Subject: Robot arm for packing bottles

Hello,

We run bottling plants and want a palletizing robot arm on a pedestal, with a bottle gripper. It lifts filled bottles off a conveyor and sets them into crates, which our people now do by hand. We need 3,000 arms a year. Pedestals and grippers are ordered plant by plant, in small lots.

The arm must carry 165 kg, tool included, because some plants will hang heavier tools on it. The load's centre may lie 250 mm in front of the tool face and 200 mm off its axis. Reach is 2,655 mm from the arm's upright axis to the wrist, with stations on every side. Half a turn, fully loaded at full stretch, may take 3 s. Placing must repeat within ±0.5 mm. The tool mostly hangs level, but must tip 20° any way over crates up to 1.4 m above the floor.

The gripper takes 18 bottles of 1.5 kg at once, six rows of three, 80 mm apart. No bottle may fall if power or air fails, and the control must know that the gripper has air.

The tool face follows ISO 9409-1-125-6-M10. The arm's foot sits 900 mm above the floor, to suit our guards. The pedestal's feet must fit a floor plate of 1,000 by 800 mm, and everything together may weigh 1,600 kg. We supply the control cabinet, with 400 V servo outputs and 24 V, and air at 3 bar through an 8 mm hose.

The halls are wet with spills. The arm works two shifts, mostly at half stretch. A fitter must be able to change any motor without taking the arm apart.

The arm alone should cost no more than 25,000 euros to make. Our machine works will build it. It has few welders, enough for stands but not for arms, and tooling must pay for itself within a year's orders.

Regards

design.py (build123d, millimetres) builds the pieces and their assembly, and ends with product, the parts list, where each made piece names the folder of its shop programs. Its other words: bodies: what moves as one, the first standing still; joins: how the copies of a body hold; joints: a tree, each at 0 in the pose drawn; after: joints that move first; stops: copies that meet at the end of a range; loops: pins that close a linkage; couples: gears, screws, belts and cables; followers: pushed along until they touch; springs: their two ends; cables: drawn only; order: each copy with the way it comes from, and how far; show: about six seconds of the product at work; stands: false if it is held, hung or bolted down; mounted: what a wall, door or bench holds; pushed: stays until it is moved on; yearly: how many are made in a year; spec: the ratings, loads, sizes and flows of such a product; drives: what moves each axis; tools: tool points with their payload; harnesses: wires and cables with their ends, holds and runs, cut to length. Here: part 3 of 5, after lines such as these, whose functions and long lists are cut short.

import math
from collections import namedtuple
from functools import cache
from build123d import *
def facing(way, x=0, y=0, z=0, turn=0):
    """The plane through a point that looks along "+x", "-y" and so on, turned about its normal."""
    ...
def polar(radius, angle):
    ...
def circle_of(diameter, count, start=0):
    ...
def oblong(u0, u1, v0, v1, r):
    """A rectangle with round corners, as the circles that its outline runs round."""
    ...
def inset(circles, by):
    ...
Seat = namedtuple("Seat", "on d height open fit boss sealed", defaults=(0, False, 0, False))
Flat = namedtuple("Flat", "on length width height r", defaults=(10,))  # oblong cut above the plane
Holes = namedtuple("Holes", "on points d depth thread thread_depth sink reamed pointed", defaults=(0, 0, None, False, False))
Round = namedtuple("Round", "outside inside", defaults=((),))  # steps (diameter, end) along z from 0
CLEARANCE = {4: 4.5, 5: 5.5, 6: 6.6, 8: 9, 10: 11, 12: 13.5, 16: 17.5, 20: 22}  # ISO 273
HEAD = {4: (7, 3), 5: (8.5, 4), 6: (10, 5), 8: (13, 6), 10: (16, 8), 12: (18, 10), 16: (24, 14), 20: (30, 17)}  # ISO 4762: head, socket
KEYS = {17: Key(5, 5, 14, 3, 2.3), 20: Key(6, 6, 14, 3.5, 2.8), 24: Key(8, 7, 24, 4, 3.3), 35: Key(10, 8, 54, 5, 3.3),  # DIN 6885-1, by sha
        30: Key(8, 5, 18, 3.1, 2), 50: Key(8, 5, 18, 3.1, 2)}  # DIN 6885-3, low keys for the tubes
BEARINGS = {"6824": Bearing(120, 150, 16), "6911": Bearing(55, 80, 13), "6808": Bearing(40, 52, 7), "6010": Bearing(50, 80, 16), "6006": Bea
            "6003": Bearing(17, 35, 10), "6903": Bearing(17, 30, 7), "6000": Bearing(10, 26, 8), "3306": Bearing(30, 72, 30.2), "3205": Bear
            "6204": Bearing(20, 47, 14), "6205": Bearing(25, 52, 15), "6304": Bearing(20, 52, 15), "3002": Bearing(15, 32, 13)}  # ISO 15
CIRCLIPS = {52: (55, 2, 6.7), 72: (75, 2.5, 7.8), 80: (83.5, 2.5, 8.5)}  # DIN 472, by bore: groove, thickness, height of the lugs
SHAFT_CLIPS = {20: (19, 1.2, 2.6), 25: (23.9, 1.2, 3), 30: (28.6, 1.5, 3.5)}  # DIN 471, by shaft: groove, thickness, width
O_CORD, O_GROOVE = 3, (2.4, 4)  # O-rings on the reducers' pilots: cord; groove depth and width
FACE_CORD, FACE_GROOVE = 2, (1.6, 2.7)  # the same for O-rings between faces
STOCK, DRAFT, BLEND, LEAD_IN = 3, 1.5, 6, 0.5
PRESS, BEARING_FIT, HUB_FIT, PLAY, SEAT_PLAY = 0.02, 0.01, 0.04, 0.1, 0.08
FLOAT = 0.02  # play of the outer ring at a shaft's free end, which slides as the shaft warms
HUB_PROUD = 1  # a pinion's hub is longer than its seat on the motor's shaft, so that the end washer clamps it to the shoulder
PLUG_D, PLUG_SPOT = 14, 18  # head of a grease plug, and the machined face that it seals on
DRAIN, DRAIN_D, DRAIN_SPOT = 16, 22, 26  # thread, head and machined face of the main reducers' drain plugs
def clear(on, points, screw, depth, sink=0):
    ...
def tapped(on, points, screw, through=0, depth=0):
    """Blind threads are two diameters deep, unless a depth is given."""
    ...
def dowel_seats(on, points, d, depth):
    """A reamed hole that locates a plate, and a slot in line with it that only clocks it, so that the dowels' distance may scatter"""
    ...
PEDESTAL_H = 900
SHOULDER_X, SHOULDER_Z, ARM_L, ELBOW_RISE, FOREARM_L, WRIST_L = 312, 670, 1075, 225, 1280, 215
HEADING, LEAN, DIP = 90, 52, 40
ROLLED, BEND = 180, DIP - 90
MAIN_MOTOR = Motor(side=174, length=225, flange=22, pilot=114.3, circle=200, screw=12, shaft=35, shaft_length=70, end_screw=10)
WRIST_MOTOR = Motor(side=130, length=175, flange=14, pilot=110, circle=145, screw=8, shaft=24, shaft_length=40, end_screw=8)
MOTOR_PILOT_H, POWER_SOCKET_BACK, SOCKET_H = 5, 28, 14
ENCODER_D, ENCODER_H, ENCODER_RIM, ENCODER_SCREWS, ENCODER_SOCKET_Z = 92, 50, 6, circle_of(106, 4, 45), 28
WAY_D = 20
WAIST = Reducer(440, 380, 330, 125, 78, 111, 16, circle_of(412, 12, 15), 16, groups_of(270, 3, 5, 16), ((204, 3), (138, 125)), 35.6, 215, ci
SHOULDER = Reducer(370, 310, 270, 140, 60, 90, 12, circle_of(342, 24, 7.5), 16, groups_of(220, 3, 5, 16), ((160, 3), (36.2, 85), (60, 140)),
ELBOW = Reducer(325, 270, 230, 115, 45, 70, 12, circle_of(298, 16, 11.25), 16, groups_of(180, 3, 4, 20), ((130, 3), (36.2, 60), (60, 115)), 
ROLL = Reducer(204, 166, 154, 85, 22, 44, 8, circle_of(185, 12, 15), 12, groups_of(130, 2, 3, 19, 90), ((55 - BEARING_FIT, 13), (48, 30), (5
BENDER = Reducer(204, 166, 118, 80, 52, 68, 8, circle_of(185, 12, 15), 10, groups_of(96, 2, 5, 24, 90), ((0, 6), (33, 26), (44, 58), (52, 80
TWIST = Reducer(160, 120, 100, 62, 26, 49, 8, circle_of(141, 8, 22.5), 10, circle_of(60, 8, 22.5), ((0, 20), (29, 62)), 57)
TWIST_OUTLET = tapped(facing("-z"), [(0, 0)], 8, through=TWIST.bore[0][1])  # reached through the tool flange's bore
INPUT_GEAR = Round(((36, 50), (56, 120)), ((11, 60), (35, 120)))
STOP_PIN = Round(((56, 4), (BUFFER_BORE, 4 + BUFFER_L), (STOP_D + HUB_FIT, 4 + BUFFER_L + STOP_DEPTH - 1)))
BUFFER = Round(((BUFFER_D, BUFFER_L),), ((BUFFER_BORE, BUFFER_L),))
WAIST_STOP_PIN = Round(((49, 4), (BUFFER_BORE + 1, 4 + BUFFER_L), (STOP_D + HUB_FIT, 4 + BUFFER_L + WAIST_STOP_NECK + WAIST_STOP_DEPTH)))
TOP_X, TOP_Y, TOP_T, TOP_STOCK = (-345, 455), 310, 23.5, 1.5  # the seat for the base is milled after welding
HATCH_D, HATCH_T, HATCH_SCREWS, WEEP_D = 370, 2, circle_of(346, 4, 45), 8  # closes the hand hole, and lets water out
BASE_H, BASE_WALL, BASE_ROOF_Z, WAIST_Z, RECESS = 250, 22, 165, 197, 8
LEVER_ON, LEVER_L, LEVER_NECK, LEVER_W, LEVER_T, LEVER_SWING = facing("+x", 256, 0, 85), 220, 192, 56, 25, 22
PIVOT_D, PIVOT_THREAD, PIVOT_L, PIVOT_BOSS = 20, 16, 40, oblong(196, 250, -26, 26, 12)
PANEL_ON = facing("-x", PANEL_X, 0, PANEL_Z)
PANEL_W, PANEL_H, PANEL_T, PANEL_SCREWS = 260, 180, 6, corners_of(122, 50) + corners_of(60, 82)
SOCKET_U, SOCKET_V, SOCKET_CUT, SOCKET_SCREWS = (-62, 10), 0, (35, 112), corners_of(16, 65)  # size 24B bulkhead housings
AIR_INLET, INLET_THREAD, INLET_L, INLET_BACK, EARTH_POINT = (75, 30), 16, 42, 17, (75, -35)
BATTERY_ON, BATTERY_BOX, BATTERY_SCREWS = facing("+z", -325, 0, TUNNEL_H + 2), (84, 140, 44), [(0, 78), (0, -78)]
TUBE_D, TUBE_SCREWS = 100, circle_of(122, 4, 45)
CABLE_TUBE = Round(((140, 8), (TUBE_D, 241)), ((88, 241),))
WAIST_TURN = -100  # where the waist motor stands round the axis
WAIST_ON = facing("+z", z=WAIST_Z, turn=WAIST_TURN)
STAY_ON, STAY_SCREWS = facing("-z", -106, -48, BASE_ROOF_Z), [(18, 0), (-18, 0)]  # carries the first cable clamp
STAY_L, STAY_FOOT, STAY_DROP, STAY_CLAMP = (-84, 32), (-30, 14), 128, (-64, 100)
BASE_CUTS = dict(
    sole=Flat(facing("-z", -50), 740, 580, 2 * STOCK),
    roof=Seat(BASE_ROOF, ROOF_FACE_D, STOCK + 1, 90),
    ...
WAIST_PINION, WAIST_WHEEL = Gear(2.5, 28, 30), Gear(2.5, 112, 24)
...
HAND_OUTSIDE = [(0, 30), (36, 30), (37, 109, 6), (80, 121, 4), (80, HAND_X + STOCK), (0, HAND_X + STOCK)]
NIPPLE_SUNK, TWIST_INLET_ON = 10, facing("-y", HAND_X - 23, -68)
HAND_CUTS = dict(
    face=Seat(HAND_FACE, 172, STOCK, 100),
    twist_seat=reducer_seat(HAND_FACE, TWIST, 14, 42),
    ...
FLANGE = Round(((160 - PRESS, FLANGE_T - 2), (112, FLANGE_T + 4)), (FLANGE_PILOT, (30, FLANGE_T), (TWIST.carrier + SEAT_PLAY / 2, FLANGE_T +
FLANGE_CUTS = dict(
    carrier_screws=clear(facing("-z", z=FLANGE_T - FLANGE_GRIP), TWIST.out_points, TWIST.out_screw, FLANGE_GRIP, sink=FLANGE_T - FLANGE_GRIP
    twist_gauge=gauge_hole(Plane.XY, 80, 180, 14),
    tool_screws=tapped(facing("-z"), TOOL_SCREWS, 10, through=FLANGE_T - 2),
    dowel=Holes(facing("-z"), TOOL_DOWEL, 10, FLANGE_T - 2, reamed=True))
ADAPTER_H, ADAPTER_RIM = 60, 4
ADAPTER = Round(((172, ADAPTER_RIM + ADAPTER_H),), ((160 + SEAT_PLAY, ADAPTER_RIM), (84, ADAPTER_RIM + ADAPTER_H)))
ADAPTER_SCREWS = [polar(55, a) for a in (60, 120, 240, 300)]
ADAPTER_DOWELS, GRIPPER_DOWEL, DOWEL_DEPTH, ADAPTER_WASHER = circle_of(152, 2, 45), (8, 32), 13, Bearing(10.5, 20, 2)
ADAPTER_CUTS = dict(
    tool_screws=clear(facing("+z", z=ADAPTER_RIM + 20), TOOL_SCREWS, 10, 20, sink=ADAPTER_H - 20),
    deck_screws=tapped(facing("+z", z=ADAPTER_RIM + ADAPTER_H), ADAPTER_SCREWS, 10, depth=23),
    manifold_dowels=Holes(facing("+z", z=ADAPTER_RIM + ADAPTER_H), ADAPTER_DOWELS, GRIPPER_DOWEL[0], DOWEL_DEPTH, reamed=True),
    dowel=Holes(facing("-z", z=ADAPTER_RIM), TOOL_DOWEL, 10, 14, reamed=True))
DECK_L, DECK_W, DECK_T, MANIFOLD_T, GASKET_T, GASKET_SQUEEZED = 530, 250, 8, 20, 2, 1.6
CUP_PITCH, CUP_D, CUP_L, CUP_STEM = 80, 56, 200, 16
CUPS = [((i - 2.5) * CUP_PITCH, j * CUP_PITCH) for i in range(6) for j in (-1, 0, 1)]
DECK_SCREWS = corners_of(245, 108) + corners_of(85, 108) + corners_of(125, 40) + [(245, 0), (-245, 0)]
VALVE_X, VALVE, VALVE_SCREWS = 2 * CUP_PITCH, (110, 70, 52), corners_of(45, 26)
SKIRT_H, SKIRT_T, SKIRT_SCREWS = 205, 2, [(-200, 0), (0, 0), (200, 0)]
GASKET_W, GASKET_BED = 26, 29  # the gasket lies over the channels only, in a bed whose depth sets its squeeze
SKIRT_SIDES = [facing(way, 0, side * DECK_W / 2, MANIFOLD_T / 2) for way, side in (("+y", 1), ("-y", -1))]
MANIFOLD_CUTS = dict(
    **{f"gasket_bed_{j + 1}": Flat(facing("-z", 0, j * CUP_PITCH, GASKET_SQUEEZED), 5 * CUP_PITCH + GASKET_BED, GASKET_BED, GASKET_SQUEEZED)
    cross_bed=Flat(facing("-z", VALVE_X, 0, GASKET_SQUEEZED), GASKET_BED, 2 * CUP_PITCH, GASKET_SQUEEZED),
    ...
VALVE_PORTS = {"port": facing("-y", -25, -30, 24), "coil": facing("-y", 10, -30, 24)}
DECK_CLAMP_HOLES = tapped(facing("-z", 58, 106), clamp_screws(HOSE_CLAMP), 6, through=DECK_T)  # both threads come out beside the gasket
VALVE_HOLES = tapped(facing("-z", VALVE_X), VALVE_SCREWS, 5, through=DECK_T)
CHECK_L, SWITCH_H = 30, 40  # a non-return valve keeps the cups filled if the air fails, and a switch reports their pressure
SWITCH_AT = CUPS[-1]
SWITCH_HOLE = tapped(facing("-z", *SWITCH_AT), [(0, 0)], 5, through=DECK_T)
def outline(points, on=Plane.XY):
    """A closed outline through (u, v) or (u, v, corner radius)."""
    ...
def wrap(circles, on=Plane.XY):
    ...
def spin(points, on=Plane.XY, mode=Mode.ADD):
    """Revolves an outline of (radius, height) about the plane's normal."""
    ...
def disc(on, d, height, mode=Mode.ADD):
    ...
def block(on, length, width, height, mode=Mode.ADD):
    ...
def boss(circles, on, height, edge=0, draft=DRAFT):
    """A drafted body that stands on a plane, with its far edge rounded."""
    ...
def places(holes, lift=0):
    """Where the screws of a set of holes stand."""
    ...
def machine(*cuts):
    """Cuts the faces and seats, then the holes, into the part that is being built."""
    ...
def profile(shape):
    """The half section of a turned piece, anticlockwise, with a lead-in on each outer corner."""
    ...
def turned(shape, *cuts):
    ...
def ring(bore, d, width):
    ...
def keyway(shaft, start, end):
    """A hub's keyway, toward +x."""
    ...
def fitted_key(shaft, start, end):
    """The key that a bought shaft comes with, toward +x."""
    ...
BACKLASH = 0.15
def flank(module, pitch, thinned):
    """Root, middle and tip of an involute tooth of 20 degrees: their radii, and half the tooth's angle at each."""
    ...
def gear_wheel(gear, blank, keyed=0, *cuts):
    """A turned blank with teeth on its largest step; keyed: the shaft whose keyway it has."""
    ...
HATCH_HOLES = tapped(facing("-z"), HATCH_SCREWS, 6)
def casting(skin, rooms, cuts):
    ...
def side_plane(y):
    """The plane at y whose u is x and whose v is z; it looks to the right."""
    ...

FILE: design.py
@cache
def wrist_housing_skin():
    with BuildPart() as skin:
        spin([(0, HAND_Y[0]), (HAND_D / 2 - 8, HAND_Y[0], 8), (HAND_D / 2 + 2, 0), (HAND_D / 2 + 1, HAND_Y[1]), (0, HAND_Y[1])], facing("+y", turn=180))
        spin(HAND_OUTSIDE, facing("+x", turn=90))
        spin([(0, -38), (10, -38), (8, 2), (0, 2)], TWIST_INLET_ON)
    return skin.part


@cache
def wrist_housing_rooms():
    with BuildPart() as rooms:
        disc(facing("+y", y=HAND_Y[0]), 54, HAND_Y[1] - HAND_Y[0])
        disc(facing("+x"), 41, HAND_X + STOCK)
        disc(facing("+x"), 50, HAND_BEARINGS_X[0] - 3)
    return rooms.part


def make_wrist_housing():
    return casting(wrist_housing_skin(), wrist_housing_rooms(), HAND_CUTS)


# Turned pieces and gears

TUBE_HOLES = clear(facing("-z"), TUBE_SCREWS, 6, CABLE_TUBE.outside[0][1])
CAP_HOLES = clear(facing("-z"), CAP_SCREWS, 8, CAP_T)
TRUNNION_GREASE = tapped(facing("-z"), [(0, 0)], 8, depth=8)._replace(depth=TRUNNION_PIN.outside[-1][1])
WHEEL_HOLES = clear(facing("+z", z=WAIST_WHEEL_BLANK.inside[1][1]), SUN_SCREWS, 8, 11)
IDLER_THREAD = tapped(facing("+z", z=IDLER_PIN.outside[-1][1]), [(0, 0)], 8, depth=17)
PULLER_THREAD = tapped(facing("-z"), [(0, 0)], 12)._replace(depth=STOP_PIN.outside[-1][1])  # it also vents the blind seat
WAIST_PULLER_THREAD = PULLER_THREAD._replace(depth=WAIST_STOP_PIN.outside[-1][1])


def make_cable_tube():
    return turned(CABLE_TUBE, TUBE_HOLES)


def make_trunnion_pin():
    return turned(TRUNNION_PIN, CAP_HOLES, TRUNNION_GREASE)


def make_rod_pin():
    return turned(ROD_PIN, CAP_HOLES)


def make_balancer_rod():
    return turned(ROD)


def make_stop_pin():
    return turned(STOP_PIN, PULLER_THREAD)


def make_stop_buffer():
    return turned(BUFFER)


def make_waist_stop_pin():
    return turned(WAIST_STOP_PIN, WAIST_PULLER_THREAD)


def make_bearing_spacer():
    return turned(SPACER)


def make_hose_stalk():
    return turned(STALK)


def make_eye_spacer():
    return turned(EYE_SPACER)


def make_shaft_sleeve():
    return turned(SLEEVE)


def make_idler_pin():
    return turned(IDLER_PIN, IDLER_THREAD)


def make_tool_flange():
    return turned(FLANGE, *FLANGE_CUTS.values())


def make_gripper_adapter():
    return turned(ADAPTER, *ADAPTER_CUTS.values())


def make_waist_pinion():
    return gear_wheel(WAIST_PINION, WAIST_PINION_BLANK, MAIN_MOTOR.shaft)


def make_waist_wheel():
    return gear_wheel(WAIST_WHEEL, WAIST_WHEEL_BLANK, 0, WHEEL_HOLES)


def make_roll_pinion():
    return gear_wheel(DRIVE_PINION, ROLL_PINION_BLANK, WRIST_MOTOR.shaft)


def make_bend_pinion():
    return gear_wheel(DRIVE_PINION, BEND_PINION_BLANK, WRIST_MOTOR.shaft)


def make_roll_wheel():
    return gear_wheel(DRIVE_WHEELS["roll"], ROLL_WHEEL_BLANK, ROLL_SHAFT.keys[0][0])


def make_bend_wheel():
    return gear_wheel(DRIVE_WHEELS["bend"], BEND_WHEEL_BLANK, BEND_SHAFT.keys[0][0])


def make_bend_gear():
    return gear_wheel(BEND_GEAR, BEND_GEAR_BLANK, 20)


def make_twist_gear():
    return gear_wheel(TWIST_GEAR, TWIST_GEAR_BLANK, 20)


def make_bend_idler():
    return gear_wheel(BEND_IDLER, BEND_IDLER_BLANK)


def make_twist_idler():
    return gear_wheel(TWIST_GEAR, TWIST_IDLER_BLANK)


def shaft_shape(shaft):
    steps = tuple((d, end - shaft.start) for d, end in shaft.steps)
    return Round(steps, ((shaft.bore, steps[-1][1]),) if shaft.bore else ())


def key_seats(shaft):
    return [Flat(facing("+x", d / 2 - key.shaft_depth, 0, middle - shaft.start), key.width, key.length, key.shaft_depth + 1, key.width / 2)
            for d, middle in shaft.keys for key in [KEYS[d]]]


def clip_grooves(shaft):
    """Diameter, start and width of each."""
    return [(SHAFT_CLIPS[d][0], start - shaft.start, SHAFT_CLIPS[d][1] + PLAY) for d, start in shaft.clips]


def drive_shaft(shaft):
    with BuildPart() as part:
        spin(profile(shaft_shape(shaft)))
        for d, start, width in clip_grooves(shaft):
            add(Pos(0, 0, start) * ring(d, d + 4, width), mode=Mode.SUBTRACT)
        machine(*key_seats(shaft))
    return part.part


def make_roll_shaft():
    return drive_shaft(ROLL_SHAFT)


def make_bend_shaft():
    return drive_shaft(BEND_SHAFT)


def make_twist_shaft():
    return drive_shaft(TWIST_SHAFT)


def make_bend_bevel_shaft():
    return drive_shaft(BEND_BEVEL_SHAFT)

def make_twist_bevel_shaft():
    return drive_shaft(TWIST_BEVEL_SHAFT)


def spring_span(name):
    """Where a spring begins along the balancer, and its fitted length."""
    step = SPRING_STEP * list(SPRINGS).index(name)
    return SPRING_Z + step, SPRING_L - 2 * step


def spring(name):
    d, wire = SPRINGS[name][:2]
    return ring(d - 2 * wire, d, spring_span(name)[1])


def make_outer_spring():
    return spring("outer")


def make_middle_spring():
    return spring("middle")


def make_inner_spring():
    return spring("inner")


# Plate and sheet

LEVER_HOLE = Holes(facing("+z", z=LEVER_T), [(0, 0)], PIVOT_D, LEVER_T, reamed=True)


def make_stop_lever():
    """The head flares by the angle of its swing, so that the flank which the buffer meets stands upright."""
    r = LEVER_W / 2
    horn = r + (LEVER_L - LEVER_NECK) * math.tan(math.radians(LEVER_SWING))
    with BuildPart() as part:
        extrude(outline([(r, 0), (r, LEVER_NECK, 12), (horn, LEVER_L, 3), (-horn, LEVER_L, 3), (-r, LEVER_NECK, 12), (-r, 0)]), LEVER_T)
        disc(Plane.XY, LEVER_W, LEVER_T)
        machine(LEVER_HOLE)
    return part.part


def make_motor_plate():
    with BuildPart() as part:
        extrude(wrap(GEARBOX), PLATE_T)
        machine(*PLATE_CUTS.values())
    return part.part


LID_FACE = facing("+z", z=LID_T)
WIDE_GREASE, SLIM_GREASE = (tapped(LID_FACE, spots, 8, through=LID_T) for spots in ([(-112, -34), (60, 60)], [(-84, -24), (-32, 27)]))
HOSE_CLAMP_HOLES = tapped(facing("+z", -12, 0, LID_T, turn=HOSE_TURN), clamp_screws(HOSE_CLAMP), 6, through=LID_T)
JOURNAL_HOLES = tapped(LID_FACE, JOURNAL_SCREWS, 5, through=LID_T)
WIDE_LID_FITS = dict(bearing_seat=Seat(Plane.XY.offset(-0.5), BEARINGS["6903"].d + FLOAT, LID_T + 0.5, 27, True),
                     idler_pin=Holes(LID_FACE, [(BEND_CROSS_X / 2, 0)], 15, LID_T, reamed=True), **dowel_seats(LID_FACE, WIDE_DOWELS, LID_DOWEL[0], LID_T))
WIDE_LID_CUTS = [WIDE_GREASE, JOURNAL_HOLES, clear(LID_FACE, WIDE_LID_SCREWS, 5, LID_T)]
SLIM_LID_FITS = dict(idler_pin=Holes(LID_FACE, [(TWIST_CROSS_X / 2, 0)], 15, LID_T, reamed=True), **dowel_seats(LID_FACE, SLIM_DOWELS, LID_DOWEL[0], LID_T))
SLIM_LID_CUTS = [SLIM_GREASE, HOSE_CLAMP_HOLES, clear(LID_FACE, SLIM_LID_SCREWS, 5, LID_T)]


def wrist_lid(circles, cuts):
    with BuildPart() as part:
        extrude(wrap(circles), LID_T)
        machine(*cuts)
    return part.part


def make_wide_lid():
    return wrist_lid(WIDE_CHEEK, [*WIDE_LID_FITS.values(), *WIDE_LID_CUTS])


def make_slim_lid():
    return wrist_lid(SLIM_CHEEK, [*SLIM_LID_FITS.values(), *SLIM_LID_CUTS])


def round_cover(d, thickness, points, screw, hole=0):
    with BuildPart() as part:
        add(ring(hole, d, thickness))
        machine(clear(Plane.XY.offset(thickness), points, screw, thickness))
    return part.part


def make_bearing_cover():
    return round_cover(JOURNAL_COVER_D, JOURNAL_COVER_T, JOURNAL_SCREWS, 5)


def make_hand_hole_cover():
    return round_cover(HATCH_D, HATCH_T, HATCH_SCREWS, 6, WEEP_D)


def make_mouth_lid():
    """Its small side lies in a niche of the balancer's right bracket."""
    wide, small = MOUTH_LID_R
    with BuildPart() as part:
        with BuildSketch() as blank:
            Circle(wide)
            with Locations((0, -35 - wide)):
                Rectangle(2 * wide, 2 * wide, mode=Mode.SUBTRACT)
            Circle(small)
            fillet(blank.vertices().group_by(Axis.Y)[0], 4)
            Circle(GLAND_THREAD / 2 + 0.25, mode=Mode.SUBTRACT)
        extrude(amount=MOUTH_LID_T)
        machine(clear(Plane.XY.offset(MOUTH_LID_T), MOUTH_SCREWS, 5, MOUTH_LID_T))
    return part.part


def make_fan_guard():
    """Keeps the cable loop and the gripper's hose off the motors."""
    with BuildPart() as part:
        with BuildSketch() as blank:
            with BuildLine():
                Polyline(*FAN_BACK, (0, 0), *FAN_FRONT, FAN_CROWN[0])
                ThreePointArc(*FAN_CROWN, FAN_BACK[0])
            make_face()
            Circle(FAN_HOLE_R, mode=Mode.SUBTRACT)
            fillet(blank.vertices(), 8)
            with Locations(*FAN_SCREWS):
                Circle(CLEARANCE[8] / 2, mode=Mode.SUBTRACT)
        extrude(amount=FAN_T)
    return part.part


PANEL_HOLES = [tapped(facing("+z", u, SOCKET_V, PANEL_T), SOCKET_SCREWS, 4, through=PANEL_T) for u in SOCKET_U] + [tapped(facing("+z", z=PANEL_T), [EARTH_POINT], 6, through=PANEL_T)]


def make_connector_panel():
    with BuildPart() as part:
        with BuildSketch():
            RectangleRounded(PANEL_W, PANEL_H, 10)
            with Locations(*[(u, SOCKET_V) for u in SOCKET_U]):
                RectangleRounded(*SOCKET_CUT, 3, mode=Mode.SUBTRACT)
            with Locations(*PANEL_SCREWS):
                Circle(CLEARANCE[6] / 2, mode=Mode.SUBTRACT)
            with Locations(AIR_INLET):
                Circle(INLET_THREAD / 2 + 0.25, mode=Mode.SUBTRACT)
        extrude(amount=PANEL_T)
        machine(*PANEL_HOLES)
    return part.part


GUIDE_HOLES = tapped(facing("-z", GUIDE_CLAMP_X), clamp_screws(ARM_CLAMP), 6, through=SHEET_T)


def make_cable_guide():
    """An angle whose lip lies over the harness where it leaves the turret."""
    top = -GUIDE_H / 2
    with BuildPart() as part:
        extrude(outline([(-top, 0), (-top, SHEET_T), (top - SHEET_T, SHEET_T, 2 * SHEET_T), (top - SHEET_T, -GUIDE_LIP), (top, -GUIDE_LIP), (top, 0, SHEET_T)],
                        Plane.YZ.offset(GUIDE_L[1])), GUIDE_L[2] - GUIDE_L[1])
        extrude(wrap(oblong(GUIDE_L[0], GUIDE_L[2] - 10, -38, 38, 6)), SHEET_T)
        machine(clear(facing("-z"), GUIDE_SCREWS, 8, SHEET_T), GUIDE_HOLES)
    return part.part


STAY_HOLES = tapped(facing("-y", STAY_CLAMP[0], STAY_FOOT[0], STAY_CLAMP[1]), clamp_screws(MAIN_CLAMP), 6, through=SHEET_T)


def make_cable_stay():
    leg, toe, t = *STAY_FOOT, SHEET_T
    with BuildPart() as part:
        extrude(outline([(toe, 0), (toe, t), (leg + t, t, t), (leg + t, STAY_DROP), (leg, STAY_DROP), (leg, 0, 2 * t)], Plane.YZ.offset(STAY_L[0])), STAY_L[1] - STAY_L[0])
        machine(clear(facing("-z"), STAY_SCREWS, 6, t), STAY_HOLES)
    return part.part


def make_outlet_bracket():
    (back, front), wall, toe, t = OUTLET_WALL_X, OUTLET_WALL_Y, OUTLET_TOE_Y, SHEET_T
    with BuildPart() as part:
        extrude(outline([(back, toe), (front, toe), *OUTLET_FOOT]), t)
        extrude(outline([(toe, 0), (toe, t), (wall, t, t), (wall, OUTLET_WALL_H), (wall - t, OUTLET_WALL_H), (wall - t, 0, 2 * t)], Plane.YZ.offset(back)), front - back)
        machine(clear(facing("-z"), OUTLET_SCREWS, 8, t), *OUTLET_CLAMPS, *[Holes(port, [(0, 0)], OUTLET_PORT_D, t) for port in OUTLET_PORTS.values()])
    return part.part


HANGER_HOLES = tapped(Plane(HANGER_ON.location.inverse() * HANGER_CLAMP_ON.location), clamp_screws(ARM_CLAMP), 6, through=SHEET_T)


def make_cable_hanger():
    head = HANGER_HOLES.on.origin
    with BuildPart() as part:
        extrude(wrap([(*HANGER_SCREWS[0], 16), (*HANGER_SCREWS[1], 16), (head.X, head.Y, 42)]), SHEET_T)
        machine(clear(facing("-z"), HANGER_SCREWS, 8, SHEET_T), HANGER_HOLES)
    return part.part


def make_gripper_deck():
    with BuildPart() as part:
        with BuildSketch():
            RectangleRounded(DECK_L, DECK_W, 5)
            for points, d in ((DECK_SCREWS, CLEARANCE[6]), (ADAPTER_SCREWS, CLEARANCE[10]), (ADAPTER_DOWELS, CLEARANCE[8]), ([(VALVE_X, 0)], 10)):
                with Locations(*points):
                    Circle(d / 2, mode=Mode.SUBTRACT)
        extrude(amount=DECK_T)
        machine(VALVE_HOLES, DECK_CLAMP_HOLES, SWITCH_HOLE)
    return part.part


def gasket_corners():
    """Three strips along the rows of cups, and one across them under the valve."""
    half = GASKET_W / 2
    corners = []
    for side in (1, -1):
        end, bar = side * (CUPS[-1][0] + half), VALVE_X + side * half
        corners += [(u, side * (j * CUP_PITCH + v), r) for j in (-1, 0, 1) for u, v, r in ((bar, -half, 3), (end, -half, 9), (end, half, 9), (bar, half, 3))][1:-1]
    return corners


def make_manifold_gasket():
    with BuildPart() as part:
        extrude(outline(gasket_corners()), GASKET_T)
        machine(Holes(Plane.XY.offset(GASKET_T), [(VALVE_X, 0), SWITCH_AT], 10, GASKET_T))
    return part.part


def make_manifold():
    with BuildPart() as part:
        with BuildSketch():
            RectangleRounded(DECK_L, DECK_W, 5)
        extrude(amount=MANIFOLD_T)
        machine(*MANIFOLD_CUTS.values())
    return part.part


def make_gripper_skirt():
    """Half of the box round the cups."""
    x, y, t = DECK_L / 2 + 0.5, DECK_W / 2, SKIRT_T
    with BuildPart() as part:
        extrude(outline([(x, 0.5), (x + t, 0.5), (x + t, y + t, 3 + t), (-x - t, y + t, 3 + t), (-x - t, 0.5), (-x, 0.5), (-x, y, 3), (x, y, 3)]), SKIRT_H)
        machine(clear(SKIRT_SIDES[0].offset(t), SKIRT_SCREWS, 6, t))
    return part.part


# Bought parts

@cache
def make_screw(d, length):
    head, socket = HEAD[d]
    with BuildPart() as part:
        spin([(0, -length), (d / 2 - 0.6, -length), (d / 2, 0.6 - length), (d / 2, 0), (head / 2, 0), (head / 2, 0.9 * d), (0.44 * head, d), (0, d)])
        with BuildSketch(Plane.XY.offset(d)):
            RegularPolygon(socket / 2, 6, major_radius=False)
        extrude(amount=-0.55 * d, mode=Mode.SUBTRACT)
    return part.part


def make_set_screw(d, length):
    with BuildPart() as part:
        spin([(0, -length), (d / 2 - 0.6, -length), (d / 2, 0.6 - length), (d / 2, 0), (0, 0)])
        with BuildSketch():
            RegularPolygon(d / 4, 6, major_radius=False)
        extrude(amount=-0.4 * d, mode=Mode.SUBTRACT)
    return part.part


def ball_row(name, play=0, mode=Mode.ADD):
    """The balls, drawn as one ring with the inner race"""
    bore, d, width = BEARINGS[name]
    with Locations((0, 0, width / 2)):
        Torus((bore + 0.4 * (d - bore)) / 2, 0.12 * (d - bore) + play, mode=mode)


@cache
def make_inner_ring(name):
    bore, d, width = BEARINGS[name]
    with BuildPart() as part:
        add(ring(bore, bore + 0.35 * (d - bore), width))
        ball_row(name)
    return part.part


@cache
def make_outer_ring(name):
    bore, d, width = BEARINGS[name]
    with BuildPart() as part:
        add(ring(bore + 0.35 * (d - bore) + PLAY, d, width))
        ball_row(name, PLAY / 2, Mode.SUBTRACT)
    return part.part


@cache
def make_circlip(bore):
    groove, thickness, lug = CIRCLIPS[bore]
    with BuildPart() as part:
        add(ring(groove - 2 * lug, groove, thickness))
        block(facing("+z", bore / 2), 3 * lug, 8 + 2 * lug, thickness, Mode.INTERSECT)
        add(ring(bore - 6, groove, thickness))
        block(facing("+z", bore / 2), 3 * lug, 8, thickness, Mode.SUBTRACT)
        machine(Holes(facing("-z"), [((groove - lug) / 2 - 1.5, side * (4 + lug / 2)) for side in (1, -1)], 2.5, thickness))
    return part.part


@cache
def make_shaft_clip(shaft):
    """It tapers toward its gap, and is drawn at its mean width"""
    groove, thickness, width = SHAFT_CLIPS[shaft]
    with BuildPart() as part:
        add(ring(groove, groove + 1.5 * width, thickness))
        block(facing("+z", shaft / 2), 12, 2, thickness, Mode.SUBTRACT)
    return part.part


def make_cheek_seal():
    """Its open side, z = 0, faces the grease and clears the bearing's inner ring."""
    bore, d, width = CHEEK_SEAL
    return turned(Round(((d, width),), ((d - 4, 1.5), (bore, width))))


@cache
def make_dowel(d, length):
    return turned(Round(((d, length),)))


def make_lever_screw():
    """A shoulder screw; z = 0 is the end of its shoulder."""
    shoulder = PIVOT_L
    with BuildPart() as part:
        spin([(0, -27), (PIVOT_THREAD / 2, -27), (PIVOT_THREAD / 2, 0), (PIVOT_D / 2 - 0.03, 0), (PIVOT_D / 2 - 0.03, shoulder), (15, shoulder), (15, shoulder + 14, 1), (0, shoulder + 14)])
        with BuildSketch(Plane.XY.offset(shoulder + 14)):
            RegularPolygon(5, 6, major_radius=False)
        extrude(amount=-8, mode=Mode.SUBTRACT)
    return part.part


@cache
def make_key(shaft):
    with BuildPart() as part:
        with BuildSketch():
            SlotOverall(KEYS[shaft].length, KEYS[shaft].width, rotation=90)
        extrude(amount=KEYS[shaft].height)
    return part.part


@cache
def make_face_ring(bore):
    """An O-ring in its groove under z = 0, where it is squeezed by a fifth."""
    with BuildPart() as part:
        with Locations((0, 0, -FACE_GROOVE[0] / 2)):
            Torus((bore + FACE_CORD) / 2, FACE_CORD / 2)
    return part.part


def o_ring_z(reducer):
    """The middle of the groove in the pilot that enters the housing."""
    return reducer.front - 6 if reducer is BENDER else reducer.back + 5


def make_o_ring(reducer):
    with BuildPart() as part:
        with Locations((0, 0, o_ring_z(reducer))):
            Torus(reducer.pilot / 2 - O_GROOVE[0] + O_CORD / 2, O_CORD / 2)
    return part.part


def make_reducer_case(reducer):
    """Pin ring and outer races. z = 0 is the output face, and the input comes from +z."""
    pilot = reducer.pilot - 2 * PRESS
    with BuildPart() as part:
        disc(Plane.XY.offset(12), pilot, min(reducer.back + 14, reducer.length) - 12)
        disc(Plane.XY.offset(12), reducer.pilot - 14, reducer.length - 12)
        disc(Plane.XY.offset(reducer.front), reducer.flange, reducer.back - reducer.front)
        disc(Plane.XY, reducer.carrier + PLAY, reducer.front, Mode.SUBTRACT)
        disc(Plane.XY, carrier_waist(reducer) + PLAY, reducer.length, Mode.SUBTRACT)
        with Locations((0, 0, o_ring_z(reducer) - O_GROOVE[1] / 2)):
            add(ring(reducer.pilot - 2 * O_GROOVE[0], reducer.pilot, O_GROOVE[1]), mode=Mode.SUBTRACT)
        machine(clear(Plane.XY.offset(reducer.back), reducer.case_points, reducer.case_screw, reducer.back - reducer.front))
    return part.part


def carrier_waist(reducer):
    return min(reducer.carrier - 2, reducer.pilot - 24)


def carrier_holes(reducer):
    if reducer is BENDER:  # bolted through from the input side
        return clear(Plane.XY.offset(reducer.length - 16), reducer.out_points, reducer.out_screw, reducer.length - 16, sink=16)
    return tapped(facing("-z"), reducer.out_points, reducer.out_screw)


def make_reducer_carrier(reducer, *cuts):
    """Output flange with the cycloid discs, crankshafts and planets inside it"""
    with BuildPart() as part:
        spin(profile(Round(((reducer.carrier - 2 * PRESS, reducer.front - PLAY), (carrier_waist(reducer), reducer.length)), reducer.bore)))
        if reducer.face_ring:
            add(ring(reducer.face_ring, reducer.face_ring + 2 * FACE_GROOVE[1], FACE_GROOVE[0]), mode=Mode.SUBTRACT)
        machine(carrier_holes(reducer), Holes(facing("-z"), reducer.ways, WAY_D, reducer.length), *cuts)
    return part.part


SUN_HOLES = tapped(Plane.XY.offset(SUN.outside[1][1]), SUN_SCREWS, 8, through=12)


def make_input_gear():
    with BuildPart() as part:
        spin(profile(INPUT_GEAR))
        keyway(MAIN_MOTOR.shaft, 60, 120)
    return part.part


def make_roll_input():
    with BuildPart() as part:
        spin(profile(Round(((58, 46), (68, 68), (60, 70)), ((38, 46), (50 - HUB_FIT, 70)))))
        keyway(50, 47, 70)
    return part.part


@cache
def make_mitre(mitre):
    """A straight mitre gear whose apex is z = 0, with a gap and its keyway on +x."""
    module, heel, slope = mitre.module, mitre.module * mitre.teeth / 2, math.sqrt(0.5)
    cone, small = heel / slope, mitre.toe / heel
    tip, root = ((heel + rise * slope, heel - rise * slope) for rise in (module, -1.4 * module))
    radii, halves = flank(module, cone, BACKLASH / 2)

    def gap(share):
        """The section of a gap, square to the pitch cone at this share of its length."""
        side = [(Vector(polar(r, 90 * module / heel * slope - half)) - Vector(cone, 0)) * share for r, half in zip(radii, halves)]
        other = [Vector(spot.X, -spot.Y) for spot in side]
        with BuildSketch(Plane((heel * share, 0, heel * share), (1, 0, -1), (1, 0, 1))) as section:
            with BuildLine():
                ThreePointArc(*side)
                Polyline(side[2], side[2] + Vector(1, 0.5), other[2] + Vector(1, -0.5), other[2])
                ThreePointArc(*other[::-1])
                Line(other[0], side[0])
            make_face()
        return section.sketch

    with BuildPart() as cutter:
        loft([gap(small - 0.1), gap(1.1)], ruled=True)
    with BuildPart() as part:
        spin([(0, small * root[1]), (small * root[0], small * root[1]), (small * tip[0], small * tip[1]), tip,
              (mitre.hub / 2, 2 * heel - mitre.hub / 2), (mitre.hub / 2, mitre.back), (0, mitre.back)])
        with PolarLocations(0, mitre.teeth):
            add(cutter.part, mode=Mode.SUBTRACT)
        disc(Plane.XY, mitre.bore - BEARING_FIT, mitre.back, Mode.SUBTRACT)
        keyway(mitre.bore, max(mitre.back - KEYS[mitre.bore].length - 8, 0), mitre.back)
    return part.part


def coupling_jaws(on, count, angle, turn):
    """Sectors round the axis, in the gap between the coupling's hubs."""
    with BuildSketch(on) as sketch:
        with PolarLocations(0, count, turn):
            Polygon((0, 0), polar(COUPLING_D, -angle / 2), polar(COUPLING_D, angle / 2), align=None)
        Circle(COUPLING_D / 2, mode=Mode.INTERSECT)
        Circle(12.5, mode=Mode.SUBTRACT)
    return sketch.sketch


def make_coupling_hub(shaft, turn, *cuts):
    with BuildPart() as part:
        add(ring(shaft - PRESS, COUPLING_D, COUPLING_HUB_L))
        extrude(coupling_jaws(Plane.XY.offset(COUPLING_HUB_L), 3, 32, turn), COUPLING_GAP - 2)
        keyway(shaft, 0, COUPLING_HUB_L)
        machine(*cuts)
    return part.part


def make_coupling_spider():
    with BuildPart() as part:
        add(ring(18, 25, COUPLING_GAP))
        extrude(coupling_jaws(Plane.XY, 6, 28, 30), COUPLING_GAP)
    return part.part


def motor_room(motor):
    """Bore of the frame, and where stator and brake begin and end."""
    return motor.side - 24, (motor.flange + 12, motor.length - 70), (motor.length - 54, motor.length - 16)


def encoder_holes(motor):
    return tapped(Plane.XY.offset(motor.length), ENCODER_SCREWS, 4)


def motor_holes(motor):
    return clear(Plane.XY.offset(motor.flange), circle_of(motor.circle, 4, 45), motor.screw, motor.flange)


@cache
def make_motor_frame(motor):
    """z = 0 is the mounting face; the power socket looks along +x."""
    bore, stator, brake = motor_room(motor)
    with BuildPart() as part:
        with BuildSketch():
            RectangleRounded(motor.side, motor.side, 14)
        extrude(amount=motor.flange)
        with BuildSketch() as body:
            RegularPolygon(motor.side / 2 - 2, 8, major_radius=False, rotation=22.5)
            fillet(body.vertices(), 8)
        extrude(amount=motor.length)
        chamfer(part.faces().sort_by(Axis.Z)[-1].edges(), 3)
        disc(Plane.XY, motor.pilot - 2 * PRESS, -MOTOR_PILOT_H)
        disc(facing("+x", motor.side / 2 - 4, 0, motor.length - POWER_SOCKET_BACK), 26, SOCKET_H + 4)
        disc(Plane.XY.offset(stator[0]), bore, brake[1] - stator[0], Mode.SUBTRACT)
        disc(Plane.XY.offset(-MOTOR_PILOT_H), motor.shaft + 6 + PLAY, 60, Mode.SUBTRACT)
        disc(Plane.XY.offset(brake[1]), 20 + PLAY, 20, Mode.SUBTRACT)
        machine(motor_holes(motor), encoder_holes(motor))
    return part.part


@cache
def make_motor_stator(motor):
    bore, stator, _ = motor_room(motor)
    with BuildPart() as part:
        spin([(0.3 * bore + 1, stator[0]), (bore / 2, stator[0]), (bore / 2, stator[1], 8), (0.3 * bore + 1, stator[1], 8)])
    return part.part


@cache
def make_motor_brake(motor):
    bore, _, brake = motor_room(motor)
    with BuildPart() as part:
        spin([(20, brake[0]), (bore / 2 - 4, brake[0]), (bore / 2 - 4, brake[1]), (20, brake[1])])
    return part.part


def shaft_end_hole(motor):
    return tapped(facing("-z", z=-motor.shaft_length), [(0, 0)], motor.end_screw)


@cache
def make_motor_rotor(motor):
    """Shaft, magnets, brake disc and code disc."""
    bore, stator, brake = motor_room(motor)
    with BuildPart() as part:
        for d, start, end in ((motor.shaft, -motor.shaft_length, -10), (motor.shaft + 6, -10, stator[1]), (0.6 * bore, stator[0] + 0.2, stator[1] - 6),
                              (bore - 12, brake[0] - 6, brake[0] - 0.3), (20, stator[1], motor.length + 12), (56, motor.length + 12, motor.length + 14)):
            disc(Plane.XY.offset(start), d, end - start)
        fitted_key(motor.shaft, -13 - KEYS[motor.shaft].length, -13)
        machine(shaft_end_hole(motor))
    return part.part


@cache
def make_encoder_cap():
    r = ENCODER_D / 2
    with BuildPart() as part:
        with BuildSketch():
            RectangleRounded(ENCODER_D + 2, ENCODER_D + 2, 10)
        extrude(amount=ENCODER_RIM)
        spin([(0, 0), (r, 0), (r - 2, ENCODER_H, 8), (0, ENCODER_H)])
        disc(facing("+x", r - 4, 0, ENCODER_SOCKET_Z), 16, SOCKET_H + 4)
        disc(Plane.XY, ENCODER_D - 10, ENCODER_H - 5, Mode.SUBTRACT)
        machine(clear(Plane.XY.offset(ENCODER_RIM), ENCODER_SCREWS, 4, ENCODER_RIM))
    return part.part


@cache
def make_encoder_board():
    with BuildPart() as part:
        disc(Plane.XY.offset(20), ENCODER_D - 10, 1.6)
        block(facing("-z", 22, 0, 20), 12, 14, 5)  # read head
        block(facing("+z", -8, 0, 21.6), 16, 16, 2)
    return part.part


def make_rod_eye():
    """z = 0 is the pin's axis, and the shank points to -z."""
    with BuildPart() as part:
        disc(facing("+y", y=-EYE_W / 2), EYE_D, EYE_W)
        spin([(0, -EYE_SHANK), (EYE_SHANK_D / 2, -EYE_SHANK), (EYE_SHANK_D / 2, -46), (14, -36), (0, -36)])
        disc(facing("+y", y=-EYE_W), EYE_RING.d + PLAY, 2 * EYE_W, Mode.SUBTRACT)
        disc(Plane.XY.offset(-EYE_SHANK), ROD_THREAD, EYE_THREAD_L, Mode.SUBTRACT)
    return part.part


EYE_NUT_H = 30.5


def make_eye_nut():
    with BuildPart() as part:
        with Locations(facing("+y", z=EYE_NUT_H).location):
            Torus(24.5, 7)
        spin([(0, 0), (17.5, 0), (15, 13), (0, 13)])
        disc(Plane.XY, 60, -5, Mode.SUBTRACT)
        disc(Plane.XY, 16, 20, Mode.SUBTRACT)
    return part.part


@cache
def make_clamp(clamp):
    """Both halves and the cover plate as one"""
    bore, middle, spacing, height = clamp
    with BuildPart() as part:
        extrude(wrap(oblong(-CLAMP_L / 2, CLAMP_L / 2, -spacing / 2 - 9, spacing / 2 + 9, 5)), height)
        disc(facing("+x", -CLAMP_L, 0, middle), bore, 2 * CLAMP_L, Mode.SUBTRACT)
        machine(clear(facing("-z"), clamp_screws(clamp), 6, height))
    return part.part


@cache
def make_grease_nipple():
    with BuildPart() as part:
        with BuildSketch():
            RegularPolygon(5.5, 6, major_radius=False)
        extrude(amount=4)
        spin([(0, -5.5), (4, -5.5), (4, 4), (2.3, 7), (3.3, 9), (2, 11), (0, 11)])
    return part.part


@cache
def make_grease_plug():
    """The sealing ring lies in a groove under its head and isn't drawn"""
    with BuildPart() as part:
        spin([(0, -7), (4, -7), (4, 0), (PLUG_D / 2, 0), (PLUG_D / 2, 4, 1), (0, 4)])
        with BuildSketch(Plane.XY.offset(4)):
            RegularPolygon(2, 6, major_radius=False)
        extrude(amount=-4.5, mode=Mode.SUBTRACT)
    return part.part


@cache
def make_drain_plug():
    """Its sealing ring isn't drawn either"""
    with BuildPart() as part:
        spin([(0, -12), (DRAIN / 2, -12), (DRAIN / 2, 0), (DRAIN_D / 2, 0), (DRAIN_D / 2, 5, 1), (0, 5)])
        with BuildSketch(Plane.XY.offset(5)):
            RegularPolygon(4, 6, major_radius=False)
        extrude(amount=-7.5, mode=Mode.SUBTRACT)
    return part.part


@cache
def make_base_socket():
    """Bulkhead housing with its insert, and the latched hood of the controller's cable drawn as one with it"""
    with BuildPart() as part:
        with BuildSketch():
            RectangleRounded(43, 140, 4)
        extrude(amount=5)
        add(boss(oblong(-21, 21, -59, 59, 5), Plane.XY, 28, 0, 0))
        add(boss(oblong(-21.5, 21.5, -60, 60, 9), Plane.XY.offset(28), 62, 6, 2))
        disc(Plane.XY.offset(90), 32, 18)
        block(Plane.XY, SOCKET_CUT[0] - 2, SOCKET_CUT[1] - 4, -19)
        machine(clear(facing("-z"), SOCKET_SCREWS, 4, 5))
    return part.part


def make_core_plug():
    """A ribbed plug, drawn without its ribs"""
    r = CORE_HOLE_D / 2 + PLAY
    with BuildPart() as part:
        spin([(0, -3), (r + 3, -3, 2), (r + 3, 0), (r, 0), (r, 12, 1), (r - 3, 12), (r - 3, 0), (0, 0)])
    return part.part


def make_grommet():
    return turned(Round(((WEB_HOLE_D + 8, 4), (WEB_HOLE_D, 4 + WEB_T), (WEB_HOLE_D + 8, 8 + WEB_T)), ((GROMMET_BORE, 8 + WEB_T),)))


def make_waist_gland():
    """Both halves and the slit rubber insert as one"""
    r, bore, insert = GLAND_THREAD / 2, GLAND_BORE / 2, GLAND_H - GLAND_GRIP
    with BuildPart() as part:
        spin([(r - 5, -GLAND_BACK), (r, -GLAND_BACK), (r, 0), (r + 5, 0), (r + 5, 7, 1), (r - 1, 7), (r - 3, GLAND_H, 6), (bore, GLAND_H, 2), (bore, insert, 2), (r - 7, insert)])
    return part.part


def make_tube_liner():
    """A bushing with a round lip for the lower mouth of the cable tube; z = 0 is the tube's end."""
    r = CABLE_TUBE.inside[0][0] / 2
    with BuildPart() as part:
        spin([(r - 3, -18, 2), (r, -18), (r, 0), (r + 5, 0), (r + 5, 5, 2), (r - 3, 5, 5)])
    return part.part


def make_window_trim(window):
    """Edging that keeps the harness off the cast edge; its lips are left off"""
    with BuildPart() as part:
        extrude(wrap(window, side_plane(300)), 100)
        extrude(wrap(inset(window, 3), side_plane(300)), 100, mode=Mode.SUBTRACT)
        wall = [(outer + 3, z) for z, *_, outer in ARM_ROWS] + [(outer - ARM_WALL - 3, z) for z, *_, outer in ARM_ROWS[::-1]]
        extrude(outline(wall, Plane.YZ), 200, mode=Mode.INTERSECT)
    return part.part


def make_check_valve():
    """Its stem plugs into the valve's inlet. The poppet isn't drawn"""
    with BuildPart() as part:
        spin([(2.5, -12), (4, -12), (4, 0), (8, 0), (8, CHECK_L, 1), (2.5, CHECK_L)])
    return part.part


def make_pressure_switch():
    with BuildPart() as part:
        with BuildSketch():
            RegularPolygon(8.5, 6, major_radius=False)
        extrude(amount=8)
        spin([(0, -5), (2.5, -5), (2.5, 0), (8, 0), (8, SWITCH_H - 8, 2), (4, SWITCH_H - 8), (4, SWITCH_H), (0, SWITCH_H)])
    return part.part


def make_air_inlet():
    with BuildPart() as part:
        with BuildSketch():
            RegularPolygon(9.5, 6, major_radius=False)
        extrude(amount=8)
        disc(Plane.XY.offset(-INLET_BACK), INLET_THREAD, INLET_L)
        disc(Plane.XY.offset(-INLET_BACK), 7, INLET_L, Mode.SUBTRACT)
    return part.part


def make_tool_socket():
    """Its wires are potted into its back."""
    with BuildPart() as part:
        with BuildSketch():
            RegularPolygon(9.5, 6, major_radius=False)
        extrude(amount=4)
        spin([(0, -TOOL_SOCKET_BACK), (INLET_THREAD / 2, -TOOL_SOCKET_BACK), (INLET_THREAD / 2, 0), (7.5, 0), (7.5, TOOL_SOCKET_H), (0, TOOL_SOCKET_H)])
    return part.part


def make_nut(d, across, height):
    with BuildPart() as part:
        with BuildSketch():
            RegularPolygon(across / 2, 6, major_radius=False)
            Circle(d / 2, mode=Mode.SUBTRACT)
        extrude(amount=height)
    return part.part


def make_battery_case():
    length, width, height = BATTERY_BOX
    with BuildPart() as part:
        extrude(wrap(oblong(-length / 2, length / 2, -width / 2 - 16, width / 2 + 16, 8)), 4)
        add(boss(oblong(-length / 2, length / 2, -width / 2, width / 2, 8), Plane.XY, height, 4))
        machine(clear(facing("-z"), BATTERY_SCREWS, 5, 4))
    return part.part


def make_valve():
    """Its outlet lies over the deck's port; the hose and the coil's plug come from the side."""
    length, width, height = VALVE
    with BuildPart() as part:
        extrude(wrap(oblong(-length / 2, length / 2, -width / 2, width / 2, 4)), 10)
        add(boss(oblong(-length / 2, length / 2, -18, 18, 4), Plane.XY, height, 2, 0))
        for port in VALVE_PORTS.values():
            disc(port, 16, -14)
        inlet = VALVE_PORTS["port"]
        disc(Plane.XY, 8, inlet.origin.Z + 5, Mode.SUBTRACT)
        disc(facing("+x", z=inlet.origin.Z), 7, inlet.origin.X, Mode.SUBTRACT)
        disc(inlet, 8, inlet.origin.Y - 5, Mode.SUBTRACT)
        machine(clear(facing("-z"), VALVE_SCREWS, 5, 10))
    return part.part


@cache
def make_bottle_cup():
    """Air swells a rubber sleeve in the bell round the bottle's neck."""
    with BuildPart() as part:
        spin([(3, -CUP_STEM), (CUP_STEM / 2, -CUP_STEM), (CUP_STEM / 2, 0), (13, 0), (13, 8), (10, 10), (10, CUP_L - 85), (CUP_D / 2 - 3, CUP_L - 72, 6), (CUP_D / 2, CUP_L),
              (CUP_D / 2 - 3, CUP_L), (17, CUP_L - 14), (17, CUP_L - 62), (3, CUP_L - 62)])
    return part.part



BASE = Pos(0, 0, PEDESTAL_H) * Rot(0, 0, HEADING)
ARM = BASE * Pos(SHOULDER_X, 0, SHOULDER_Z) * Rot(0, LEAN, 0)
UPPER = ARM * Pos(0, 0, ARM_L) * Rot(0, DIP - LEAN, 0)
FORK = UPPER * Pos(FOREARM_L, 0, ELBOW_RISE) * Rot(ROLLED, 0, 0)
HAND = FORK * Rot(0, BEND, 0)
TOOL = HAND * facing("+x", WRIST_L, turn=ROLLED).location
MANIFOLD = TOOL * Pos(0, 0, ADAPTER_H + DECK_T)

BALANCER = BASE * Pos(TRUNNION_X, BALANCER_Y, SHOULDER_Z) * Rot(0, math.degrees(math.atan2(*balancer_reach(LEAN))), 0)


def at(frame, plane, lift=0, turn=0):
    return frame * plane.location * Pos(0, 0, lift) * Rot(0, 0, turn)


def along_forearm(x, turn=0):
    return at(UPPER, facing("+x", x, 0, ELBOW_RISE, turn))


def half_tooth(gear):
    return 180 / gear.teeth


SHAFT_TURN = half_tooth(BEND_MITRE)  # the three long shafts stand so that the bevels' teeth meet gaps


def rotor_place(name, x):
    """On the axis of a wrist motor, looking back, turned so that its pinion meshes."""
    (u, v), turn = MOTOR_SPOTS[name], SHAFT_TURN
    if name in MOTOR_ANGLES:
        angle = MOTOR_ANGLES[name]
        turn = angle + 180 + half_tooth(DRIVE_PINION) + (angle - SHAFT_TURN) * DRIVE_WHEELS[name].teeth / DRIVE_PINION.teeth
    return at(UPPER, facing("-x", x, u, ELBOW_RISE + v, -turn))


def pinion_place(z):
    return at(BASE, facing("+z", *WAIST_MOTOR_AT, z, WAIST_TURN + half_tooth(WAIST_PINION)))


def heads(frame, holes, grip=0):
    """Screw heads over a set of holes."""
    return [frame * place for place in places(holes, grip)]


OVER = Rot(180, 0, 0)
REDUCERS = {"Waist": (WAIST, at(BASE, WAIST_ON)), "Shoulder": (SHOULDER, at(BASE, SHOULDER_ON)), "Elbow": (ELBOW, at(UPPER, ELBOW_ON)),
            "Roll": (ROLL, at(FORK, ROOT_FACE)), "Bend": (BENDER, at(FORK, BENDER_ON)), "Twist": (TWIST, at(HAND, TWIST_ON))}
MAIN_MOTORS = [at(BASE, WAIST_MOTOR_ON, turn=90), at(BASE, SHOULDER_MOTOR_ON), at(UPPER, ELBOW_MOTOR_ON)]
MAIN_ROTORS = [pinion_place(WAIST_MOTOR_Z), *MAIN_MOTORS[1:]]
WRIST_MOTORS = [at(UPPER, on) for on in WRIST_MOTORS_ON.values()]
WRIST_ROTORS = [rotor_place(name, MOTOR_X) for name in MOTOR_SPOTS]
ENCODERS = [place * Pos(0, 0, motor.length) for motor, group in ((MAIN_MOTOR, MAIN_MOTORS), (WRIST_MOTOR, WRIST_MOTORS)) for place in group]
INPUT_GEARS = [place * Pos(0, 0, -MAIN_MOTOR.shaft_length - INPUT_GEAR.inside[0][1]) for place in MAIN_ROTORS[1:]]
WAIST_WASHER = MAIN_ROTORS[0] * OVER * Pos(0, 0, MAIN_MOTOR.shaft_length + HUB_PROUD)
PINION_WASHERS = [place * OVER * Pos(0, 0, WRIST_MOTOR.shaft_length + HUB_PROUD) for place in WRIST_ROTORS[:2]]
PANEL, STAY, GUIDE, HANGER = at(BASE, PANEL_ON), at(BASE, STAY_ON), at(BASE, GUIDE_ON), at(UPPER, HANGER_ON)
WHEEL, PLATE, FOREARM = at(BASE, WAIST_ON, WAIST_WHEEL_Z - WAIST_Z), along_forearm(MOTOR_X), along_forearm(0)
WIDE_LID, SLIM_LID, DECK = at(FORK, WIDE_FACE), at(FORK, SLIM_FACE), TOOL * Pos(0, 0, ADAPTER_H)
BEND_TRAIN = [at(FORK, facing("+y", BEND_CROSS_X * share, BEND_GEAR_Y, turn=turn)) for share, turn in ((1, 0), (0.5, 0), (0, half_tooth(BEND_GEAR)))]
TWIST_TRAIN = [at(FORK, facing("-y", TWIST_CROSS_X * share, TWIST_GEAR_Y, turn=turn)) for share, turn in ((1, 0), (0.5, half_tooth(TWIST_GEAR)), (0, 0))]
SHAFTS = {shaft: along_forearm(shaft.start, SHAFT_TURN) for shaft in (ROLL_SHAFT, BEND_SHAFT, TWIST_SHAFT)}
# The bevel gears, each from its apex along its shaft
BEND_BEVELS = [along_forearm(FOREARM_L + BEND_CROSS_X, SHAFT_TURN) * OVER, BEND_TRAIN[0] * Pos(0, 0, -BEND_GEAR_Y)]
TWIST_BEVELS = [along_forearm(FOREARM_L + TWIST_CROSS_X, SHAFT_TURN) * OVER, at(HAND, facing("+x", turn=half_tooth(TWIST_MITRE) - BEND)),
                *[place * Pos(0, 0, TWIST_GEAR_Y) for place in TWIST_TRAIN[::2]]]
BEND_CROSS, TWIST_INPUT = BEND_BEVELS[1] * Pos(0, 0, BEND_BEVEL_SHAFT.start), TWIST_BEVELS[1] * Pos(0, 0, INPUT_SHAFT.start)
TWIST_CROSS = [place * Pos(0, 0, TWIST_BEVEL_SHAFT.start) for place in TWIST_BEVELS[2:]]
BEND_INPUT = BEND_TRAIN[2] * Pos(0, 0, BEND_INPUT_SHAFT.start - BEND_GEAR_Y)
KEYED = [*SHAFTS.items(), (INPUT_SHAFT, TWIST_INPUT), (BEND_BEVEL_SHAFT, BEND_CROSS), *[(TWIST_BEVEL_SHAFT, place) for place in TWIST_CROSS], (BEND_INPUT_SHAFT, BEND_INPUT)]
ROLL_PINION = rotor_place("roll", ROLL_WHEEL_X + DRIVE_PINION.width + PINION_NOSE)
HUB_SCREW_PLACE = at(along_forearm(COUPLING_X, SHAFT_TURN), HUB_THREAD.on)
IDLERS = [BEND_TRAIN[1], TWIST_TRAIN[1]]
BEARING_PLACES = {
    "6824": [at(BASE, Plane.XY, SUN_BEARING_Z)], "6911": [pinion_place(PINION_BEARING_Z)], "6808": [ROLL_PINION], "6010": [along_forearm(x) for x in ROLL_BEARINGS_X],
    "6006": [along_forearm(ROLL_WHEEL_X + SEAL_ROOM), REDUCERS["Roll"][1]], "6003": [along_forearm(BEND_WHEEL_X + SEAL_ROOM)],
    "6903": [along_forearm(SLEEVE_X) * OVER, WIDE_LID], "6205": [at(HAND, facing("+y", y=BEND_BEARING_Y))],
    "6000": [at(FORK, facing("-x", NOSE_X))], "3306": [at(FORK, WIDE_BEARING_ON)], "3205": [at(FORK, on) for on in SLIM_BEARINGS_ON],
    "6204": [at(HAND, facing("+x", HAND_BEARINGS_X[0]))], "6304": [at(HAND, HAND_CUTS["bearing_seat"].on)], "3002": [place * Pos(0, 0, IDLER_FLOOR) for place in IDLERS]}
WAIST_STOP, STOPS = at(BASE, WAIST_STOP_ON), [at(BASE, SHOULDER_STOP_ON), at(ARM, ELBOW_STOP_ON)]
LEVER, TUBE = at(BASE, LEVER_ON), at(BASE, WAIST_ON, BASE_ROOF_Z - TUBE_HOLES.depth - WAIST_Z)
PEDESTAL_TOP, MOUTH, GLAND = (BASE * Pos(0, 0, z) for z in (-TOP_T, BOSS_Z, BOSS_Z + MOUTH_LID_T))
VALVE_BASE, SWITCH = at(DECK, VALVE_HOLES.on), at(DECK, SWITCH_HOLE.on)
OUTLET = at(UPPER, OUTLET_ON)
AIR_OUTLET, *TOOL_SOCKETS = (at(OUTLET, OUTLET_PORTS[name]) for name in ("air", "outputs", "inputs"))
BASE_CLAMP, HOSE_CLAMPS = at(STAY, STAY_HOLES.on), [at(SLIM_LID, HOSE_CLAMP_HOLES.on), at(DECK, DECK_CLAMP_HOLES.on), at(OUTLET, OUTLET_CLAMPS[1].on)]
ARM_CLAMPS = [at(BASE, DECK_CLAMP_ON), at(GUIDE, GUIDE_HOLES.on), *[at(ARM, on) for on in ARM_CLAMPS_ON], at(UPPER, HANGER_CLAMP_ON), at(OUTLET, OUTLET_CLAMPS[0].on)]
EYE_NUT = at(FOREARM, STALK_ON, STALK.outside[1][1] - STALK.outside[0][1])
NIPPLES, OUTLETS = zip(heads(BASE, TURRET_CUTS["waist_grease"]), heads(BASE, TURRET_CUTS["shoulder_grease"]), heads(UPPER, CASING_CUTS["grease"]),
                       heads(PLATE, PLATE_CUTS["grease"]), heads(WIDE_LID, WIDE_GREASE), heads(SLIM_LID, SLIM_GREASE),
                       *[heads(frame, cuts["grease_inlet"]) + heads(frame, cuts["grease_outlet"]) for frame, cuts in ((FORK, FORK_CUTS), (FOREARM, FOREARM_CUTS), (HAND, HAND_CUTS))],
                       heads(HAND, HAND_CUTS["twist_inlet"]) + heads(REDUCERS["Twist"][1], TWIST_OUTLET))
# At waist, shoulder and elbow the plug beside the nipple only lets the air out at the first filling; the grease is changed through the drain beyond the reducer
DRAINS = heads(BASE, BASE_CUTS["drain"]) + heads(ARM, ARM_CUTS["hub_drain"]) + heads(ARM, ARM_CUTS["knuckle_drain"])
IDLER_WASHERS = [WIDE_LID * Pos(BEND_CROSS_X / 2, 0, LID_T), SLIM_LID * Pos(TWIST_CROSS_X / 2, 0, LID_T)]
ADAPTER_WASHERS = [head * OVER for head in heads(MANIFOLD, MANIFOLD_CUTS["adapter_screws"], -MANIFOLD_T)]
RING_SIDES = [at(BALANCER, facing(way, 0, side * EYE_RING.width / 2, EYE_Z)) for way, side in (("+y", 1), ("-y", -1))]


def clamp_heads(clamp, *clamps):
    return [place * Pos(u, v, clamp[3]) for place in clamps for u, v in clamp_screws(clamp)]


def case_heads(frame, holes, reducer):
    return heads(frame, holes, reducer.back - reducer.front)


# Socket cap screws ISO 4762, grade 12.9, tightened to torque with thread locker, which also seals those that enter a grease room: thread, length, places
SCREWS = {
    "Foot screw": (20, 60, heads(BASE, BASE_CUTS["foot_screws"])),
    "Waist carrier screw": (16, 55, heads(BASE, BASE_CUTS["carrier_screws"])),
    "Tube screw": (6, 16, heads(BASE, BASE_CUTS["tube_screws"], TUBE_HOLES.depth)),
    "Hand hole screw": (6, 12, heads(PEDESTAL_TOP, HATCH_HOLES, HATCH_T)),
    "Mouth screw": (5, 12, heads(BASE, TURRET_CUTS["mouth_screws"], MOUTH_LID_T)),
    "Stay screw": (6, 16, heads(BASE, BASE_CUTS["stay_screws"], SHEET_T)),
    "Base clamp screw": (6, 50, clamp_heads(MAIN_CLAMP, BASE_CLAMP)),
    "Panel screw": (6, 16, heads(BASE, BASE_CUTS["panel_screws"], PANEL_T)),
    "Socket screw": (4, 10, heads(PANEL, PANEL_HOLES[0], 5) + heads(PANEL, PANEL_HOLES[1], 5)),
    "Earth screw": (6, 12, [PANEL * Pos(*EARTH_POINT) * OVER]),
    "Battery screw": (5, 12, heads(BASE, BASE_CUTS["battery_screws"], 4)),
    "Waist case screw": (16, 55, case_heads(BASE, TURRET_CUTS["waist_screws"], WAIST)),
    "Wheel screw": (8, 20, heads(WHEEL, WHEEL_HOLES)),
    "Waist pinion screw": (10, 20, [WAIST_WASHER * Pos(0, 0, 5)]),
    "Main motor screw": (12, 35, [head for place in MAIN_MOTORS for head in heads(place, motor_holes(MAIN_MOTOR))]),
    "Wrist motor screw": (8, 25, [head for place in WRIST_MOTORS for head in heads(place, motor_holes(WRIST_MOTOR))]),
    "Encoder screw": (4, 12, [place * Pos(u, v, ENCODER_RIM) for place in ENCODERS for u, v in ENCODER_SCREWS]),
    "Draw bolt": (10, 75, [place * OVER for place in INPUT_GEARS]),
    "Shoulder case screw": (12, 50, case_heads(BASE, TURRET_CUTS["shoulder_screws"], SHOULDER)),
    "Shoulder carrier screw": (16, 60, heads(ARM, ARM_CUTS["hub_screws"])),
    "Trunnion screw": (8, 20, heads(BASE, TURRET_CUTS["trunnion_screws_0"], CAP_T) + heads(BASE, TURRET_CUTS["trunnion_screws_1"], CAP_T)),
    "Rod pin screw": (8, 20, heads(ARM, ARM_CUTS["cap_screws"], CAP_T)),
    "Cover screw": (12, 35, heads(BALANCER, COVER_CUTS["screws"])),
    "Guide screw": (8, 16, heads(BASE, TURRET_CUTS["guide_screws"], SHEET_T)),
    "Arm clamp screw": (6, 45, clamp_heads(ARM_CLAMP, *ARM_CLAMPS)),
    "Elbow case screw": (12, 45, case_heads(UPPER, CASING_CUTS["elbow_screws"], ELBOW)),
    "Elbow carrier screw": (16, 55, heads(ARM, ARM_CUTS["knuckle_screws"])),
    "Forearm screw": (12, 55, [head * OVER for head in heads(UPPER, CASING_CUTS["forearm_screws"], -FOREARM_GRIP)]),
    "Plate screw": (8, 30, heads(PLATE, PLATE_CUTS["screws"])),
    "Guard screw": (8, 16, heads(UPPER, CASING_CUTS["fan_screws"], FAN_T)),
    "Hanger screw": (8, 16, heads(UPPER, CASING_CUTS["hanger_screws"], SHEET_T)),
    "Outlet screw": (8, 20, heads(UPPER, CASING_CUTS["outlet_screws"], SHEET_T)),
    "Roll case screw": (8, 45, case_heads(FOREARM, FOREARM_CUTS["roll_screws"], ROLL)),
    "Roll carrier screw": (12, 40, [head * OVER for head in heads(FORK, FORK_CUTS["root_screws"], -ROOT_T)]),
    "Bend case screw": (8, 30, case_heads(FORK, FORK_CUTS["bender_screws"], BENDER)),
    "Bend carrier screw": (10, 80, heads(at(HAND, BENDER_ON), carrier_holes(BENDER))),
    "Idler screw": (8, 16, [place * Pos(0, 0, 2) for place in IDLER_WASHERS]),
    "Wide lid screw": (5, 16, heads(FORK, FORK_CUTS["wide_screws"], LID_T)),
    "Bearing cover screw": (5, 12, heads(WIDE_LID, JOURNAL_HOLES, JOURNAL_COVER_T)),
    "Slim lid screw": (5, 16, heads(FORK, FORK_CUTS["slim_screws"], LID_T)),
    "Hose clamp screw": (6, 35, clamp_heads(HOSE_CLAMP, *HOSE_CLAMPS)),
